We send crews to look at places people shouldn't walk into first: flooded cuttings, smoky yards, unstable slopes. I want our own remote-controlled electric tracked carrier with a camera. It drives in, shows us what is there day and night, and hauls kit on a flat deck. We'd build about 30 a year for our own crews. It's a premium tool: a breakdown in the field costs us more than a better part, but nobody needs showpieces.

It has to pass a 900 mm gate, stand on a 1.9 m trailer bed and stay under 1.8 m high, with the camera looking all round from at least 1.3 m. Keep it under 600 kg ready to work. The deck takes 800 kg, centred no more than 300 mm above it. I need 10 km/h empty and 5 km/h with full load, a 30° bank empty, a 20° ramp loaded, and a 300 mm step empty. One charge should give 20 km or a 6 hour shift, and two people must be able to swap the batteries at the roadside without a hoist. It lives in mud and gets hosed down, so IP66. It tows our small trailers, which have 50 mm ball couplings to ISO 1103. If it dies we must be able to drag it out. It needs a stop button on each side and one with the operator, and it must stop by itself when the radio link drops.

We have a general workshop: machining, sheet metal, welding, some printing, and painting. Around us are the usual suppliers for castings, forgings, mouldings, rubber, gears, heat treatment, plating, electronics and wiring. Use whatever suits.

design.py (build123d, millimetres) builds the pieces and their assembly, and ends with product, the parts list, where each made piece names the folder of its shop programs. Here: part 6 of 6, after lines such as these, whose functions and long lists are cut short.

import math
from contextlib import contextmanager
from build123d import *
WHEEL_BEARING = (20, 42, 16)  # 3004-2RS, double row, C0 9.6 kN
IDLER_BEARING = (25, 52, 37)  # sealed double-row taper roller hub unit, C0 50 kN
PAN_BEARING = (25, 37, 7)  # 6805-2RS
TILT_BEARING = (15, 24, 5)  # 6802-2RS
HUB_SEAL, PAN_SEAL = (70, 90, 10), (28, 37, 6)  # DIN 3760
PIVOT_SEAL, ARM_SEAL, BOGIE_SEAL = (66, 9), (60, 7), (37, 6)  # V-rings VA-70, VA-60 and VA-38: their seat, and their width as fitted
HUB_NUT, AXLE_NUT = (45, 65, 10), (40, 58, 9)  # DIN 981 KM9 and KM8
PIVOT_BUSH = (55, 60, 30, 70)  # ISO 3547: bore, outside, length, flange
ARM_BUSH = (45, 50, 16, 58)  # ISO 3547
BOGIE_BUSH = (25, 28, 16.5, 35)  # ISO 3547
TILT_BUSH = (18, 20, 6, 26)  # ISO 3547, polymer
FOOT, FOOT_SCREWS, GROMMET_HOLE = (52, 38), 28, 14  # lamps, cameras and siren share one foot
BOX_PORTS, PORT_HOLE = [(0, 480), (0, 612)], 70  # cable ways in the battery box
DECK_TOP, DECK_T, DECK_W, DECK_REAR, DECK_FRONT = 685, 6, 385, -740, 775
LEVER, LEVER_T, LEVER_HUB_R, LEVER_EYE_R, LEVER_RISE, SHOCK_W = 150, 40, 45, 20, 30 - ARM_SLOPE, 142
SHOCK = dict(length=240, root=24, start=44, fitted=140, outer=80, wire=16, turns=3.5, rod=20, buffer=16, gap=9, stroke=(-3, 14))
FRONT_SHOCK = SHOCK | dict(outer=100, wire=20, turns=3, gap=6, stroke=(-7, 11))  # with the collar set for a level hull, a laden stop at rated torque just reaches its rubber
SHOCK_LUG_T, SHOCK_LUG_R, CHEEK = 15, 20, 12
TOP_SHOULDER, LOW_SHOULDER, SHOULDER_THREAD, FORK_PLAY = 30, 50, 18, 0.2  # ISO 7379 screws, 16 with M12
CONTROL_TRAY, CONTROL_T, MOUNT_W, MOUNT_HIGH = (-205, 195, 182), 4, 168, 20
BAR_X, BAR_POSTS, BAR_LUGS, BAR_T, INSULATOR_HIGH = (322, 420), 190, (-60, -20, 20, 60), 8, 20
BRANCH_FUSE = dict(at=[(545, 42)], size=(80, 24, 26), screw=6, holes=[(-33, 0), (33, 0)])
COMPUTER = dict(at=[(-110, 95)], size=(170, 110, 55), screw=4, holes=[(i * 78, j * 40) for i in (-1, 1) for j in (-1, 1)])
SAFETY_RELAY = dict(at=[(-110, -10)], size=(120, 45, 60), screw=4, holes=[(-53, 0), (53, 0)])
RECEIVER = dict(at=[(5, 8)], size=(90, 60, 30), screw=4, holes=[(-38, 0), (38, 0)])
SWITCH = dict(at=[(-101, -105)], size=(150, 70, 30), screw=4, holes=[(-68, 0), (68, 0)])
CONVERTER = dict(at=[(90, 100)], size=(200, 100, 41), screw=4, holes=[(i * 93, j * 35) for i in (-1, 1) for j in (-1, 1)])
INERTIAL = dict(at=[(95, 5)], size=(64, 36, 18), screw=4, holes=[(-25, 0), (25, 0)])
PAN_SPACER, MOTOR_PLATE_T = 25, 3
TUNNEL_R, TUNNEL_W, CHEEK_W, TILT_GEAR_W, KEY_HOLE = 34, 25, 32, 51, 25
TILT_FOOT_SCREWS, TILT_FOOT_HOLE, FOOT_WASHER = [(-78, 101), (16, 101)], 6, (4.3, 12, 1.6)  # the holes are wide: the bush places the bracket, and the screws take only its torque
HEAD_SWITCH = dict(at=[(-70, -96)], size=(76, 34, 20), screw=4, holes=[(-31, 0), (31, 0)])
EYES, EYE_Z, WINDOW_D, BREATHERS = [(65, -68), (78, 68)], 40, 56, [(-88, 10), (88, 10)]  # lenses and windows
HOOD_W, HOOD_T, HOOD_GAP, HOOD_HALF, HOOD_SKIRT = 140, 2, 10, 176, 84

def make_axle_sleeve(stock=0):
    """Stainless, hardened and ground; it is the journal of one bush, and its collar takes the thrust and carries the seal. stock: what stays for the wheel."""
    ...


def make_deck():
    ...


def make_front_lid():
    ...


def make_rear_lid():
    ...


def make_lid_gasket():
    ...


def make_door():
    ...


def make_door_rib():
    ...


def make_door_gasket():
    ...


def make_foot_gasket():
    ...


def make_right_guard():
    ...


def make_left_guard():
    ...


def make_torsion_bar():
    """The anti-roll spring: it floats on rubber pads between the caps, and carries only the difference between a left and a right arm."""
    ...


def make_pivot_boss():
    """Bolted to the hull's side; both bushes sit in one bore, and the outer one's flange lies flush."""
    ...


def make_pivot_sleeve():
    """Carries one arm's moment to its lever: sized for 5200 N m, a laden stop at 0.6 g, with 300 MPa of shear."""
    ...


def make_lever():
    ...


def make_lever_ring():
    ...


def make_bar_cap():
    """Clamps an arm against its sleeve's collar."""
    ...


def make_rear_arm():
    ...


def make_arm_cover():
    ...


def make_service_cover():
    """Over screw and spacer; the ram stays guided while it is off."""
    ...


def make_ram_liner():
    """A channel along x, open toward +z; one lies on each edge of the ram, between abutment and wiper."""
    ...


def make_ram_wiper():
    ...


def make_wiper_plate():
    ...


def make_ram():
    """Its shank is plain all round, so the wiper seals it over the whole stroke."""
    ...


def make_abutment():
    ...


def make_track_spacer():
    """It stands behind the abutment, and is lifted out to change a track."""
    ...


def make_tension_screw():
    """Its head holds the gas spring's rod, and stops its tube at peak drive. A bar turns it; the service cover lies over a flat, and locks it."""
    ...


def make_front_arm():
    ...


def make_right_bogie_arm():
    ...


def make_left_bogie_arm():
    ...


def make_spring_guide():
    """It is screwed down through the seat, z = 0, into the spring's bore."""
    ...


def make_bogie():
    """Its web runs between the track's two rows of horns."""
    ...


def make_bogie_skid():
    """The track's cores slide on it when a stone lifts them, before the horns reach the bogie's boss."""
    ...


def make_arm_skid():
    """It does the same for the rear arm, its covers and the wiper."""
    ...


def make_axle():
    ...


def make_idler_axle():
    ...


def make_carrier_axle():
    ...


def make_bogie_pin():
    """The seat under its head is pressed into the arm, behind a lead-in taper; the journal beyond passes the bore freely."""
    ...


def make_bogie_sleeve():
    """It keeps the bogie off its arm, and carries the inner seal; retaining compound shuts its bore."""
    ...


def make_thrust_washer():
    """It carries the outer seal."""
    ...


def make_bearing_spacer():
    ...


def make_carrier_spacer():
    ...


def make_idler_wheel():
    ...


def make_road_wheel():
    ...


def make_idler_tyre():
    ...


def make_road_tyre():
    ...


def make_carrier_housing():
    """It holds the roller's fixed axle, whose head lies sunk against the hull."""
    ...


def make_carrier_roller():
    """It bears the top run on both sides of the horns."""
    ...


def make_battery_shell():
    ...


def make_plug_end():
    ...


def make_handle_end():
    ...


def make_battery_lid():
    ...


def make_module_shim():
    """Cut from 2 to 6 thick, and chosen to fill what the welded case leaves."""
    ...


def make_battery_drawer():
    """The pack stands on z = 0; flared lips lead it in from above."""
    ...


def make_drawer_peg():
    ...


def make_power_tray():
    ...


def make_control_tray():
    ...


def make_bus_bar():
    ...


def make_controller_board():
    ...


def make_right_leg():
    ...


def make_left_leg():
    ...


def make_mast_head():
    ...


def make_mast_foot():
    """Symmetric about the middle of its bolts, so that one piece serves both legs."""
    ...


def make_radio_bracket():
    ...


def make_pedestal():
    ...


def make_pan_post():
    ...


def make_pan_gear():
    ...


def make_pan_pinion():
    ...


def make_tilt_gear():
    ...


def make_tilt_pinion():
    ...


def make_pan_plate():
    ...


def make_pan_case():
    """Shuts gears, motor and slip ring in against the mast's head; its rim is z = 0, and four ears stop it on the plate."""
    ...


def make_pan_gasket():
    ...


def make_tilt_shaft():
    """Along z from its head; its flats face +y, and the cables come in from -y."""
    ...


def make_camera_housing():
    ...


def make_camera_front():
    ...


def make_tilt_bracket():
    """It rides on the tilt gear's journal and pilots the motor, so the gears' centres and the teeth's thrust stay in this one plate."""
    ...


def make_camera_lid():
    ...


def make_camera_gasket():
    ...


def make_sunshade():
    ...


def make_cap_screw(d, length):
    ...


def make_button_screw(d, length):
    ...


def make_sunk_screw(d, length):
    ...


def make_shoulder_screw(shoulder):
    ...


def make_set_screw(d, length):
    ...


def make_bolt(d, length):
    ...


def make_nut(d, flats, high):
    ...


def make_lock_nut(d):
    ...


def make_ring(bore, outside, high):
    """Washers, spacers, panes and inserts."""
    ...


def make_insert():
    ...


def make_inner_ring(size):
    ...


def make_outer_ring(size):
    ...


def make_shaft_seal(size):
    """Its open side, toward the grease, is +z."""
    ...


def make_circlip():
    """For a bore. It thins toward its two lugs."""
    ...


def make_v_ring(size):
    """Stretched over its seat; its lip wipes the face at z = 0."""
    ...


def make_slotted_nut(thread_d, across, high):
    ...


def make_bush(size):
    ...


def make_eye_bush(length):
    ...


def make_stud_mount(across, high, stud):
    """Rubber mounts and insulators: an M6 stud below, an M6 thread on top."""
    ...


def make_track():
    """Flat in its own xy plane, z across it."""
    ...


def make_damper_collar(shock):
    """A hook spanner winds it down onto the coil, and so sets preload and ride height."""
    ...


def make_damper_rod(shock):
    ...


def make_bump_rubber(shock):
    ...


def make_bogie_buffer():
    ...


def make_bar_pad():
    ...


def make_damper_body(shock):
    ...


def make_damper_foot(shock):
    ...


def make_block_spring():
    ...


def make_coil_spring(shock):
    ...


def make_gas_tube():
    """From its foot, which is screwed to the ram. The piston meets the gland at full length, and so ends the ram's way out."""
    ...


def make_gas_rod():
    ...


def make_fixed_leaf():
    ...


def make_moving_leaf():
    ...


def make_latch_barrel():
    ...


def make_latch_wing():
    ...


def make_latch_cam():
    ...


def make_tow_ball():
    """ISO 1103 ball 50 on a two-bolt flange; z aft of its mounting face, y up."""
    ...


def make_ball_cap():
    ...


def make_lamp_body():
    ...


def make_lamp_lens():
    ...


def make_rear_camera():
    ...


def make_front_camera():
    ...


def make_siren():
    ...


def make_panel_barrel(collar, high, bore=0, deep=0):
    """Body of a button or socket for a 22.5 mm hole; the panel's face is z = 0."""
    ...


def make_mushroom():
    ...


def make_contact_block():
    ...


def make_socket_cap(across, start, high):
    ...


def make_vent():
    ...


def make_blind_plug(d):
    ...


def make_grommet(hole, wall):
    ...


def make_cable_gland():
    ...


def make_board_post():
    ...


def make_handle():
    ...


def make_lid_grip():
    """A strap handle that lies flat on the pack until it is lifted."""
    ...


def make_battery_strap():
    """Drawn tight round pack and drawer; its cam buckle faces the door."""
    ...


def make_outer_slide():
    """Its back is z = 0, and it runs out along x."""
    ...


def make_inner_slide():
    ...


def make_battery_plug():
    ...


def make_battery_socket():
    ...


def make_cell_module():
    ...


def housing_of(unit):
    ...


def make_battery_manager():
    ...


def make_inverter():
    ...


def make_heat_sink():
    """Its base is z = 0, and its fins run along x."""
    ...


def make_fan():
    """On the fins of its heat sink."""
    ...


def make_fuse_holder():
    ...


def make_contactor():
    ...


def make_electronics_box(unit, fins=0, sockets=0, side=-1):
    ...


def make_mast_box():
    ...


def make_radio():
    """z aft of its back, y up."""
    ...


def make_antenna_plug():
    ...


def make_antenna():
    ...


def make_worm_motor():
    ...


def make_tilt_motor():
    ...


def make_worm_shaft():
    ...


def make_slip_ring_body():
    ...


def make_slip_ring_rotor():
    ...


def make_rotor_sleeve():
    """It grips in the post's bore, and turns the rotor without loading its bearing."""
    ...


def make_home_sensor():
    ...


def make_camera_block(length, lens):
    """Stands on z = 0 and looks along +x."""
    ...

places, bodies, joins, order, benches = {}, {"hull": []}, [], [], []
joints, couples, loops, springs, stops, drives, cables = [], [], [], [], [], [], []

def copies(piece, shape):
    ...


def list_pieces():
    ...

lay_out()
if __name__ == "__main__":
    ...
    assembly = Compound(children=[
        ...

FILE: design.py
        *copies("Pivot boss", make_pivot_boss()),  # Pivot boss
        *copies("Pivot bush", make_bush(PIVOT_BUSH)),  # Pivot bush
        *copies("Pivot sleeve", make_pivot_sleeve()),  # Pivot sleeve
        *copies("Pivot seal", make_v_ring(PIVOT_SEAL)),  # Pivot seal
        *copies("Lever", make_lever()),  # Lever
        *copies("Lever bush", make_eye_bush(LEVER_T / 2)),  # Lever bush
        *copies("Lever ring", make_lever_ring()),  # Lever ring
        *copies("Torsion bar", make_torsion_bar()),  # Torsion bar
        *copies("Bar pad", make_bar_pad()),  # Bar pad
        *copies("Bogie buffer", make_bogie_buffer()),  # Bogie buffer
        *copies("Thrust washer", make_thrust_washer()),  # Thrust washer
        *copies("Lug bush", make_eye_bush(SHOCK_LUG_T)),  # Lug bush
        *copies("Damper body", make_damper_body(SHOCK)),  # Damper body
        *copies("Damper collar", make_damper_collar(SHOCK)),  # Damper collar
        *copies("Rear spring", make_coil_spring(SHOCK)),  # Rear spring
        *copies("Damper rod", make_damper_rod(SHOCK)),  # Damper rod
        *copies("Damper foot", make_damper_foot(SHOCK)),  # Damper foot
        *copies("Damper rubber", make_bump_rubber(SHOCK)),  # Damper rubber
        *copies("Shoulder screw 16x30", make_shoulder_screw(TOP_SHOULDER)),  # Shoulder screw 16x30
        *copies("Shoulder screw 16x50", make_shoulder_screw(LOW_SHOULDER)),  # Shoulder screw 16x50
        *copies("Front damper body", make_damper_body(FRONT_SHOCK)),  # Front damper body
        *copies("Front damper collar", make_damper_collar(FRONT_SHOCK)),  # Front damper collar
        *copies("Front spring", make_coil_spring(FRONT_SHOCK)),  # Front spring
        *copies("Front damper rod", make_damper_rod(FRONT_SHOCK)),  # Front damper rod
        *copies("Front damper foot", make_damper_foot(FRONT_SHOCK)),  # Front damper foot
        *copies("Front damper rubber", make_bump_rubber(FRONT_SHOCK)),  # Front damper rubber
        *copies("Rear arm", make_rear_arm()),  # Rear arm
        *copies("Arm skid", make_arm_skid()),  # Arm skid
        *copies("Ram", make_ram()),  # Ram
        *copies("Wiper plate", make_wiper_plate()),  # Wiper plate
        *copies("Ram wiper", make_ram_wiper()),  # Ram wiper
        *copies("Gas spring tube", make_gas_tube()),  # Gas spring tube
        *copies("Gas spring rod", make_gas_rod()),  # Gas spring rod
        *copies("Tension screw", make_tension_screw()),  # Tension screw
        *copies("Abutment", make_abutment()),  # Abutment
        *copies("Ram liner", make_ram_liner()),  # Ram liner
        *copies("Track spacer", make_track_spacer()),  # Track spacer
        *copies("Arm cover", make_arm_cover()),  # Arm cover
        *copies("Service cover", make_service_cover()),  # Service cover
        *copies("Idler bearing outer ring", make_outer_ring(IDLER_BEARING)),  # Idler bearing outer ring
        *copies("Idler bearing inner ring", make_inner_ring(IDLER_BEARING)),  # Idler bearing inner ring
        *copies("Bore circlip", make_circlip()),  # Bore circlip
        *copies("Wheel bearing outer ring", make_outer_ring(WHEEL_BEARING)),  # Wheel bearing outer ring
        *copies("Wheel bearing inner ring", make_inner_ring(WHEEL_BEARING)),  # Wheel bearing inner ring
        *copies("Bearing spacer", make_bearing_spacer()),  # Bearing spacer
        *copies("Idler wheel", make_idler_wheel()),  # Idler wheel
        *copies("Idler tyre", make_idler_tyre()),  # Idler tyre
        *copies("Idler axle", make_idler_axle()),  # Idler axle
        *copies("Axle", make_axle()),  # Axle
        *copies("Front arm", make_front_arm()),  # Front arm
        *copies("Right bogie arm", make_right_bogie_arm()),  # Right bogie arm
        *copies("Left bogie arm", make_left_bogie_arm()),  # Left bogie arm
        *copies("Arm bush", make_bush(ARM_BUSH)),  # Arm bush
        *copies("Axle sleeve", make_axle_sleeve()),  # Axle sleeve
        *copies("Arm seal", make_v_ring(ARM_SEAL)),  # Arm seal
        *copies("Axle nut", make_slotted_nut(*AXLE_NUT)),  # Axle nut
        *copies("Spring guide", make_spring_guide()),  # Spring guide
        *copies("Bogie spring", make_block_spring()),  # Bogie spring
        *copies("Bogie", make_bogie()),  # Bogie
        *copies("Bogie bush", make_bush(BOGIE_BUSH)),  # Bogie bush
        *copies("Bogie skid", make_bogie_skid()),  # Bogie skid
        *copies("Bogie sleeve", make_bogie_sleeve()),  # Bogie sleeve
        *copies("Bogie seal", make_v_ring(BOGIE_SEAL)),  # Bogie seal
        *copies("Road wheel", make_road_wheel()),  # Road wheel
        *copies("Road tyre", make_road_tyre()),  # Road tyre
        *copies("Bogie pin", make_bogie_pin()),  # Bogie pin
        *copies("Bar cap", make_bar_cap()),  # Bar cap
        *copies("Carrier housing", make_carrier_housing()),  # Carrier housing
        *copies("Carrier axle", make_carrier_axle()),  # Carrier axle
        *copies("Carrier roller", make_carrier_roller()),  # Carrier roller
        *copies("Carrier spacer", make_carrier_spacer()),  # Carrier spacer
        *copies("Track", make_track()),  # Track
        *copies("Stop button", make_panel_barrel(29.5, 11, 18, 6)),  # Stop button
        *copies("Stop mushroom", make_mushroom()),  # Stop mushroom
        *copies("Panel nut", make_nut(22, 27, 6)),  # Panel nut
        *copies("Stop contacts", make_contact_block()),  # Stop contacts
        *copies("Start button", make_panel_barrel(29.5, 11, 23, 4)),  # Start button
        *copies("Start cap", make_socket_cap(23, 7, 6)),  # Start cap
        *copies("Start contacts", make_contact_block()),  # Start contacts
        *copies("Service socket", make_panel_barrel(27, 14)),  # Service socket
        *copies("Charge socket", make_panel_barrel(34, 44)),  # Charge socket
        *copies("Charge cap", make_socket_cap(46, 44, 28)),  # Charge cap
        *copies("Pressure vent", make_vent()),  # Pressure vent
        *copies("Vent nut", make_nut(12, 17, 5)),  # Vent nut
        *copies("Stern vent", make_vent()),  # Stern vent
        *copies("Port grommet", make_grommet(PORT_HOLE, 4)),  # Port grommet
        *copies("Grommet", make_grommet(GROMMET_HOLE, 2)),  # Grommet
        *copies("Foot gasket", make_foot_gasket()),  # Foot gasket
        *copies("Lamp", make_lamp_body()),  # Lamp
        *copies("Lamp lens", make_lamp_lens()),  # Lamp lens
        *copies("Rear camera", make_rear_camera()),  # Rear camera
        *copies("Front camera", make_front_camera()),  # Front camera
        *copies("Siren", make_siren()),  # Siren
        *copies("Tow ball", make_tow_ball()),  # Tow ball
        *copies("Ball cap", make_ball_cap()),  # Ball cap
        *copies("Power tray", make_power_tray()),  # Power tray
        *copies("Heat sink", make_heat_sink()),  # Heat sink
        *copies("Fan", make_fan()),  # Fan
        *copies("Inverter", make_inverter()),  # Inverter
        *copies("Fuse holder", make_fuse_holder()),  # Fuse holder
        *copies("Branch fuse", housing_of(BRANCH_FUSE)),  # Branch fuse
        *copies("Contactor", make_contactor()),  # Contactor
        *copies("Insulator", make_stud_mount(22, INSULATOR_HIGH, 6)),  # Insulator
        *copies("Bus bar", make_bus_bar()),  # Bus bar
        *copies("Rubber mount", make_stud_mount(25, MOUNT_HIGH, 8)),  # Rubber mount
        *copies("Control tray", make_control_tray()),  # Control tray
        *copies("Computer", make_electronics_box(COMPUTER, fins=9, sockets=4, side=1)),  # Computer
        *copies("Safety relay", make_electronics_box(SAFETY_RELAY)),  # Safety relay
        *copies("Stop receiver", make_electronics_box(RECEIVER, sockets=1)),  # Stop receiver
        *copies("Network switch", make_electronics_box(SWITCH, sockets=6)),  # Network switch
        *copies("Converter", make_electronics_box(CONVERTER, fins=8)),  # Converter
        *copies("Inertial sensor", make_electronics_box(INERTIAL)),  # Inertial sensor
        *copies("Board post", make_board_post()),  # Board post
        *copies("Controller board", make_controller_board()),  # Controller board
        *copies("Battery socket", make_battery_socket()),  # Battery socket
        *copies("Outer slide", make_outer_slide()),  # Outer slide
        *copies("Battery shell", make_battery_shell()),  # Battery shell
        *copies("Plug end", make_plug_end()),  # Plug end
        *copies("Handle end", make_handle_end()),  # Handle end
        *copies("Cell module", make_cell_module()),  # Cell module
        *copies("Module shim", make_module_shim()),  # Module shim
        *copies("Battery manager", make_battery_manager()),  # Battery manager
        *copies("Battery plug", make_battery_plug()),  # Battery plug
        *copies("Battery handle", make_handle()),  # Battery handle
        *copies("Battery lid", make_battery_lid()),  # Battery lid
        *copies("Lid grip", make_lid_grip()),  # Lid grip
        *copies("Battery drawer", make_battery_drawer()),  # Battery drawer
        *copies("Inner slide", make_inner_slide()),  # Inner slide
        *copies("Drawer peg", make_drawer_peg()),  # Drawer peg
        *copies("Battery strap", make_battery_strap()),  # Battery strap
        *copies("Door gasket", make_door_gasket()),  # Door gasket
        *copies("Door", make_door()),  # Door
        *copies("Door rib", make_door_rib()),  # Door rib
        *copies("Hinge fixed leaf", make_fixed_leaf()),  # Hinge fixed leaf
        *copies("Hinge moving leaf", make_moving_leaf()),  # Hinge moving leaf
        *copies("Latch barrel", make_latch_barrel()),  # Latch barrel
        *copies("Latch wing", make_latch_wing()),  # Latch wing
        *copies("Latch nut", make_nut(19, 22, 3)),  # Latch nut
        *copies("Latch cam", make_latch_cam()),  # Latch cam
        *copies("Lid gasket", make_lid_gasket()),  # Lid gasket
        *copies("Rear lid", make_rear_lid()),  # Rear lid
        *copies("Mast socket", make_panel_barrel(29.5, 5)),  # Mast socket
        *copies("Front lid", make_front_lid()),  # Front lid
        *copies("Deck", make_deck()),  # Deck
        *copies("Right guard", make_right_guard()),  # Right guard
        *copies("Left guard", make_left_guard()),  # Left guard
        *copies("Mast head", make_mast_head()),  # Mast head
        *copies("Right leg", make_right_leg()),  # Right leg
        *copies("Left leg", make_left_leg()),  # Left leg
        *copies("Mast foot", make_mast_foot()),  # Mast foot
        *copies("Pedestal", make_pedestal()),  # Pedestal
        *copies("Pan bearing outer ring", make_outer_ring(PAN_BEARING)),  # Pan bearing outer ring
        *copies("Pan bearing inner ring", make_inner_ring(PAN_BEARING)),  # Pan bearing inner ring
        *copies("Pan seal", make_shaft_seal(PAN_SEAL)),  # Pan seal
        *copies("Pan post", make_pan_post()),  # Pan post
        *copies("Home sensor", make_home_sensor()),  # Home sensor
        *copies("Pan gear", make_pan_gear()),  # Pan gear
        *copies("Pan spacer", make_ring(6.4, 10, PAN_SPACER)),  # Pan spacer
        *copies("Pan plate", make_pan_plate()),  # Pan plate
        *copies("Worm motor", make_worm_motor()),  # Worm motor
        *copies("Worm motor shaft", make_worm_shaft()),  # Worm motor shaft
        *copies("Pan pinion", make_pan_pinion()),  # Pan pinion
        *copies("Slip ring", make_slip_ring_body()),  # Slip ring

        *copies("Slip ring rotor", make_slip_ring_rotor()),  # Slip ring rotor
        *copies("Rotor sleeve", make_rotor_sleeve()),  # Rotor sleeve
        *copies("Pan case", make_pan_case()),  # Pan case
        *copies("Pan gasket", make_pan_gasket()),  # Pan gasket
        *copies("Mast box", make_mast_box()),  # Mast box
        *copies("Cable gland", make_cable_gland()),  # Cable gland
        *copies("Camera housing", make_camera_housing()),  # Camera housing
        *copies("Camera front", make_camera_front()),  # Camera front
        *copies("Tilt bearing outer ring", make_outer_ring(TILT_BEARING)),  # Tilt bearing outer ring
        *copies("Tilt bearing inner ring", make_inner_ring(TILT_BEARING)),  # Tilt bearing inner ring
        *copies("Window", make_ring(0, WINDOW_D, 2)),  # Window
        *copies("Breather", make_blind_plug(12)),  # Breather
        *copies("Tilt shaft", make_tilt_shaft()),  # Tilt shaft
        *copies("Tunnel plug", make_blind_plug(KEY_HOLE)),  # Tunnel plug
        *copies("Tilt gear", make_tilt_gear()),  # Tilt gear
        *copies("Tilt bracket", make_tilt_bracket()),  # Tilt bracket
        *copies("Tilt bush", make_bush(TILT_BUSH)),  # Tilt bush
        *copies("Tilt motor", make_tilt_motor()),  # Tilt motor
        *copies("Tilt motor shaft", make_worm_shaft()),  # Tilt motor shaft
        *copies("Head switch", housing_of(HEAD_SWITCH)),  # Head switch
        *copies("Tilt pinion", make_tilt_pinion()),  # Tilt pinion
        *copies("Day camera", make_camera_block(110, 24)),  # Day camera
        *copies("Thermal camera", make_camera_block(70, 10)),  # Thermal camera
        *copies("Camera gasket", make_camera_gasket()),  # Camera gasket
        *copies("Camera lid", make_camera_lid()),  # Camera lid
        *copies("Hood spacer", make_ring(4.3, 8, HOOD_GAP)),  # Hood spacer
        *copies("Sunshade", make_sunshade()),  # Sunshade
        *copies("Radio", make_radio()),  # Radio
        *copies("Radio bracket", make_radio_bracket()),  # Radio bracket
        *copies("Antenna plug", make_antenna_plug()),  # Antenna plug
        *copies("Antenna", make_antenna()),  # Antenna
        *copies("Mast plug", make_socket_cap(24, 5, 24)),  # Mast plug
        *copies("Bolt M10x20", make_bolt(10, 20)),  # Bolt M10x20
        *copies("Bolt M10x35", make_bolt(10, 35)),  # Bolt M10x35
        *copies("Bolt M16x45", make_bolt(16, 45)),  # Bolt M16x45
        *copies("Bolt M8x12", make_bolt(8, 12)),  # Bolt M8x12
        *copies("Button screw M4x10", make_button_screw(4, 10)),  # Button screw M4x10
        *copies("Button screw M4x12", make_button_screw(4, 12)),  # Button screw M4x12
        *copies("Button screw M4x16", make_button_screw(4, 16)),  # Button screw M4x16
        *copies("Button screw M4x20", make_button_screw(4, 20)),  # Button screw M4x20
        *copies("Button screw M5x10", make_button_screw(5, 10)),  # Button screw M5x10
        *copies("Button screw M6x10", make_button_screw(6, 10)),  # Button screw M6x10
        *copies("Button screw M6x16", make_button_screw(6, 16)),  # Button screw M6x16
        *copies("Button screw M8x20", make_button_screw(8, 20)),  # Button screw M8x20
        *copies("Button screw M8x25", make_button_screw(8, 25)),  # Button screw M8x25
        *copies("Cap screw M10x20", make_cap_screw(10, 20)),  # Cap screw M10x20
        *copies("Cap screw M10x25", make_cap_screw(10, 25)),  # Cap screw M10x25
        *copies("Cap screw M10x35", make_cap_screw(10, 35)),  # Cap screw M10x35
        *copies("Cap screw M12x25", make_cap_screw(12, 25)),  # Cap screw M12x25
        *copies("Cap screw M3x5", make_cap_screw(3, 5)),  # Cap screw M3x5
        *copies("Cap screw M3x6", make_cap_screw(3, 6)),  # Cap screw M3x6
        *copies("Cap screw M4x10", make_cap_screw(4, 10)),  # Cap screw M4x10
        *copies("Cap screw M4x25", make_cap_screw(4, 25)),  # Cap screw M4x25
        *copies("Cap screw M4x8", make_cap_screw(4, 8)),  # Cap screw M4x8
        *copies("Cap screw M5x12", make_cap_screw(5, 12)),  # Cap screw M5x12
        *copies("Cap screw M5x25", make_cap_screw(5, 25)),  # Cap screw M5x25
        *copies("Cap screw M6x10", make_cap_screw(6, 10)),  # Cap screw M6x10
        *copies("Cap screw M6x12", make_cap_screw(6, 12)),  # Cap screw M6x12
        *copies("Cap screw M6x16", make_cap_screw(6, 16)),  # Cap screw M6x16
        *copies("Cap screw M6x20", make_cap_screw(6, 20)),  # Cap screw M6x20
        *copies("Cap screw M6x25", make_cap_screw(6, 25)),  # Cap screw M6x25
        *copies("Cap screw M6x40", make_cap_screw(6, 40)),  # Cap screw M6x40
        *copies("Cap screw M6x70", make_cap_screw(6, 70)),  # Cap screw M6x70
        *copies("Cap screw M8x20", make_cap_screw(8, 20)),  # Cap screw M8x20
        *copies("Cap screw M8x12", make_cap_screw(8, 12)),  # Cap screw M8x12
        *copies("Cap screw M8x30", make_cap_screw(8, 30)),  # Cap screw M8x30
        *copies("Countersunk screw M4x8", make_sunk_screw(4, 8)),  # Countersunk screw M4x8
        *copies("Countersunk screw M4x12", make_sunk_screw(4, 12)),  # Countersunk screw M4x12
        *copies("Countersunk screw M5x12", make_sunk_screw(5, 12)),  # Countersunk screw M5x12
        *copies("Countersunk screw M5x20", make_sunk_screw(5, 20)),  # Countersunk screw M5x20
        *copies("Countersunk screw M5x25", make_sunk_screw(5, 25)),  # Countersunk screw M5x25
        *copies("Countersunk screw M8x16", make_sunk_screw(8, 16)),  # Countersunk screw M8x16
        *copies("Insert M4x8", make_insert()),  # Insert M4x8
        *copies("Lock nut M10", make_lock_nut(10)),  # Lock nut M10
        *copies("Lock nut M16", make_lock_nut(16)),  # Lock nut M16
        *copies("Lock nut M20", make_lock_nut(20)),  # Lock nut M20
        *copies("Lock nut M4", make_lock_nut(4)),  # Lock nut M4
        *copies("Lock nut M5", make_lock_nut(5)),  # Lock nut M5
        *copies("Lock nut M6", make_lock_nut(6)),  # Lock nut M6
        *copies("Lock nut M8", make_lock_nut(8)),  # Lock nut M8
        *copies("Nut M16", make_nut(16, 24, 14.8)),  # Nut M16
        *copies("Sealing washer M5", make_ring(5.3, 10, 1)),  # Sealing washer M5
        *copies("Set screw M16x16", make_set_screw(16, 16)),  # Set screw M16x16
        *copies("Set screw M4x4", make_set_screw(4, 4)),  # Set screw M4x4
        *copies("Set screw M5x8", make_set_screw(5, 8)),  # Set screw M5x8
        *copies("Set screw M6x10", make_set_screw(6, 10)),  # Set screw M6x10
        *copies("Thick washer", make_ring(*FOOT_WASHER)),  # Thick washer
        *copies("Washer M16", make_ring(17, 30, 3)),  # Washer M16
        *copies("Washer M20", make_ring(21, 37, 3)),  # Washer M20
    ])
    product = {
        "name": "Tecdron TC800 tracked monitoring vehicle",
        "yearly": 30,
        "pieces": list_pieces(),
        "bodies": bodies, "joins": joins, "joints": joints, "stops": stops, "loops": loops, "couples": couples, "springs": springs, "drives": drives, "order": order,
        # 48 V rail: two packs of 51.2 V and 58 Ah, 250 A each through their own manager and plug (50 mm2); 400 A fuse, contactor and bus bars (120 mm2, good for 500 A); 370 A at peak power.
        #   Each inverter: limited to 200 A from the bars (50 mm2), 450 A peak to its motor (3 x 35 mm2); resolver and winding sensor come to its signal plug.
        # Charge: 58 V 30 A from the socket (2 x 6 mm2) over the plugs' charge pins; each manager has a 40 A fuse there, and a switch that it closes only for the charger.
        # 24 V rail: converter, 21 A, fed ahead of the contactor through a 15 A branch fuse; 13.5 A at most (4 mm2, 23 A plug) through the controller board, whose low-side switches work the two brakes
        #   (1.7 A each), the contactor's coil (1 A), front and rear lamps (1.4 A each) and siren (0.5 A). It also feeds both fans (0.4 A), computer, inertial sensor, switch and mast.
        # Start: the button's second contact wakes the pack managers, which close their own contactors; the controller puts them back to sleep over CAN.
        # Stop, category 1: both buttons and the remote stop, which also opens when the radio link fails, lie in series on both inputs of the safety relay. The start button resets it,
        #   if the contactor's mirror contact is shut. The instant contacts cut pan and tilt, and drop RUN: the inverters brake at 0.3 g, or at the 0.05 g that the board sets over CAN on a laden descent, and the board then lets the brakes close.
        #   The delayed ones open after 1.5 s, and either stops the vehicle alone. A (5 A fuse): the brakes' plus and one torque enable of each inverter. B (2 A fuse): the contactor's coil,
        #   the other torque enable and the brakes' minus. Feeds and returns have their own plugs and sheaths; all plugs latch, and none behind the relay fits a header that isn't.
        #   Without 24 V the brakes close in 55 ms, on 51 V clamps, and stop the laden vehicle at 0.46 g. Payload: its centre 300 above the deck at most; over 400 kg the controller allows 6 km/h,
        #   and with any load 1 km/h while the inertial sensor shows the nose more than 5 degrees down. It takes the deck as fully laden until the operator enters less on the console.
        # CAN: board, inverters, pack managers, computer, inertial sensor. Ethernet: computer, front and rear camera and remote stop (PoE), service socket, mast.
        # Mast, 24 V 3.7 A on a 5 A fuse: its box drives the pan motor (1.2 A, encoder, home sensor) and radio, and through the slip ring the tilt motor (1.2 A, angle sensor)
        #   and the head's switch with both cameras. The tilt is known at switch-on; the head levels itself, and then the pan looks for its home sensor.
        # Heat: the fans blow the inverters' sinks and stir the air over motors and hull. A whole charge at rated torque warms drives and hull by 25 K; the inverters derate on the winding sensors.
        "cables": cables,
        "rolls": {"along": [1, 0, 0], "wheels": [["right front idler", "Idler tyre-4"], ["left front idler", "Idler tyre-8"]], "driven_by": "right front idler"},
        "tools": [{"on": "Deck-1", "at": [100, 0, DECK_TOP], "payload_kg": 800}],
        "carries": [{"on": ["Deck-1"], "newtons": 7850}],
        "show": [
            {"move": {"right track": 360, "left track": 360, "pan": -50}, "seconds": 2},
            {"move": {"pan": 70, "tilt": 35}, "seconds": 1.5},
            {"move": {"right track": 720, "left track": 720, "pan": 180, "tilt": -25}, "seconds": 2},
            {"move": {"right track": 360, "left track": 360, "pan": 0, "tilt": 0}, "seconds": 1.5},
        ],
        "spec": {"size": [1700, 790, 1555], "grams": 520000, "volts": 48, "ip": 66},
    }
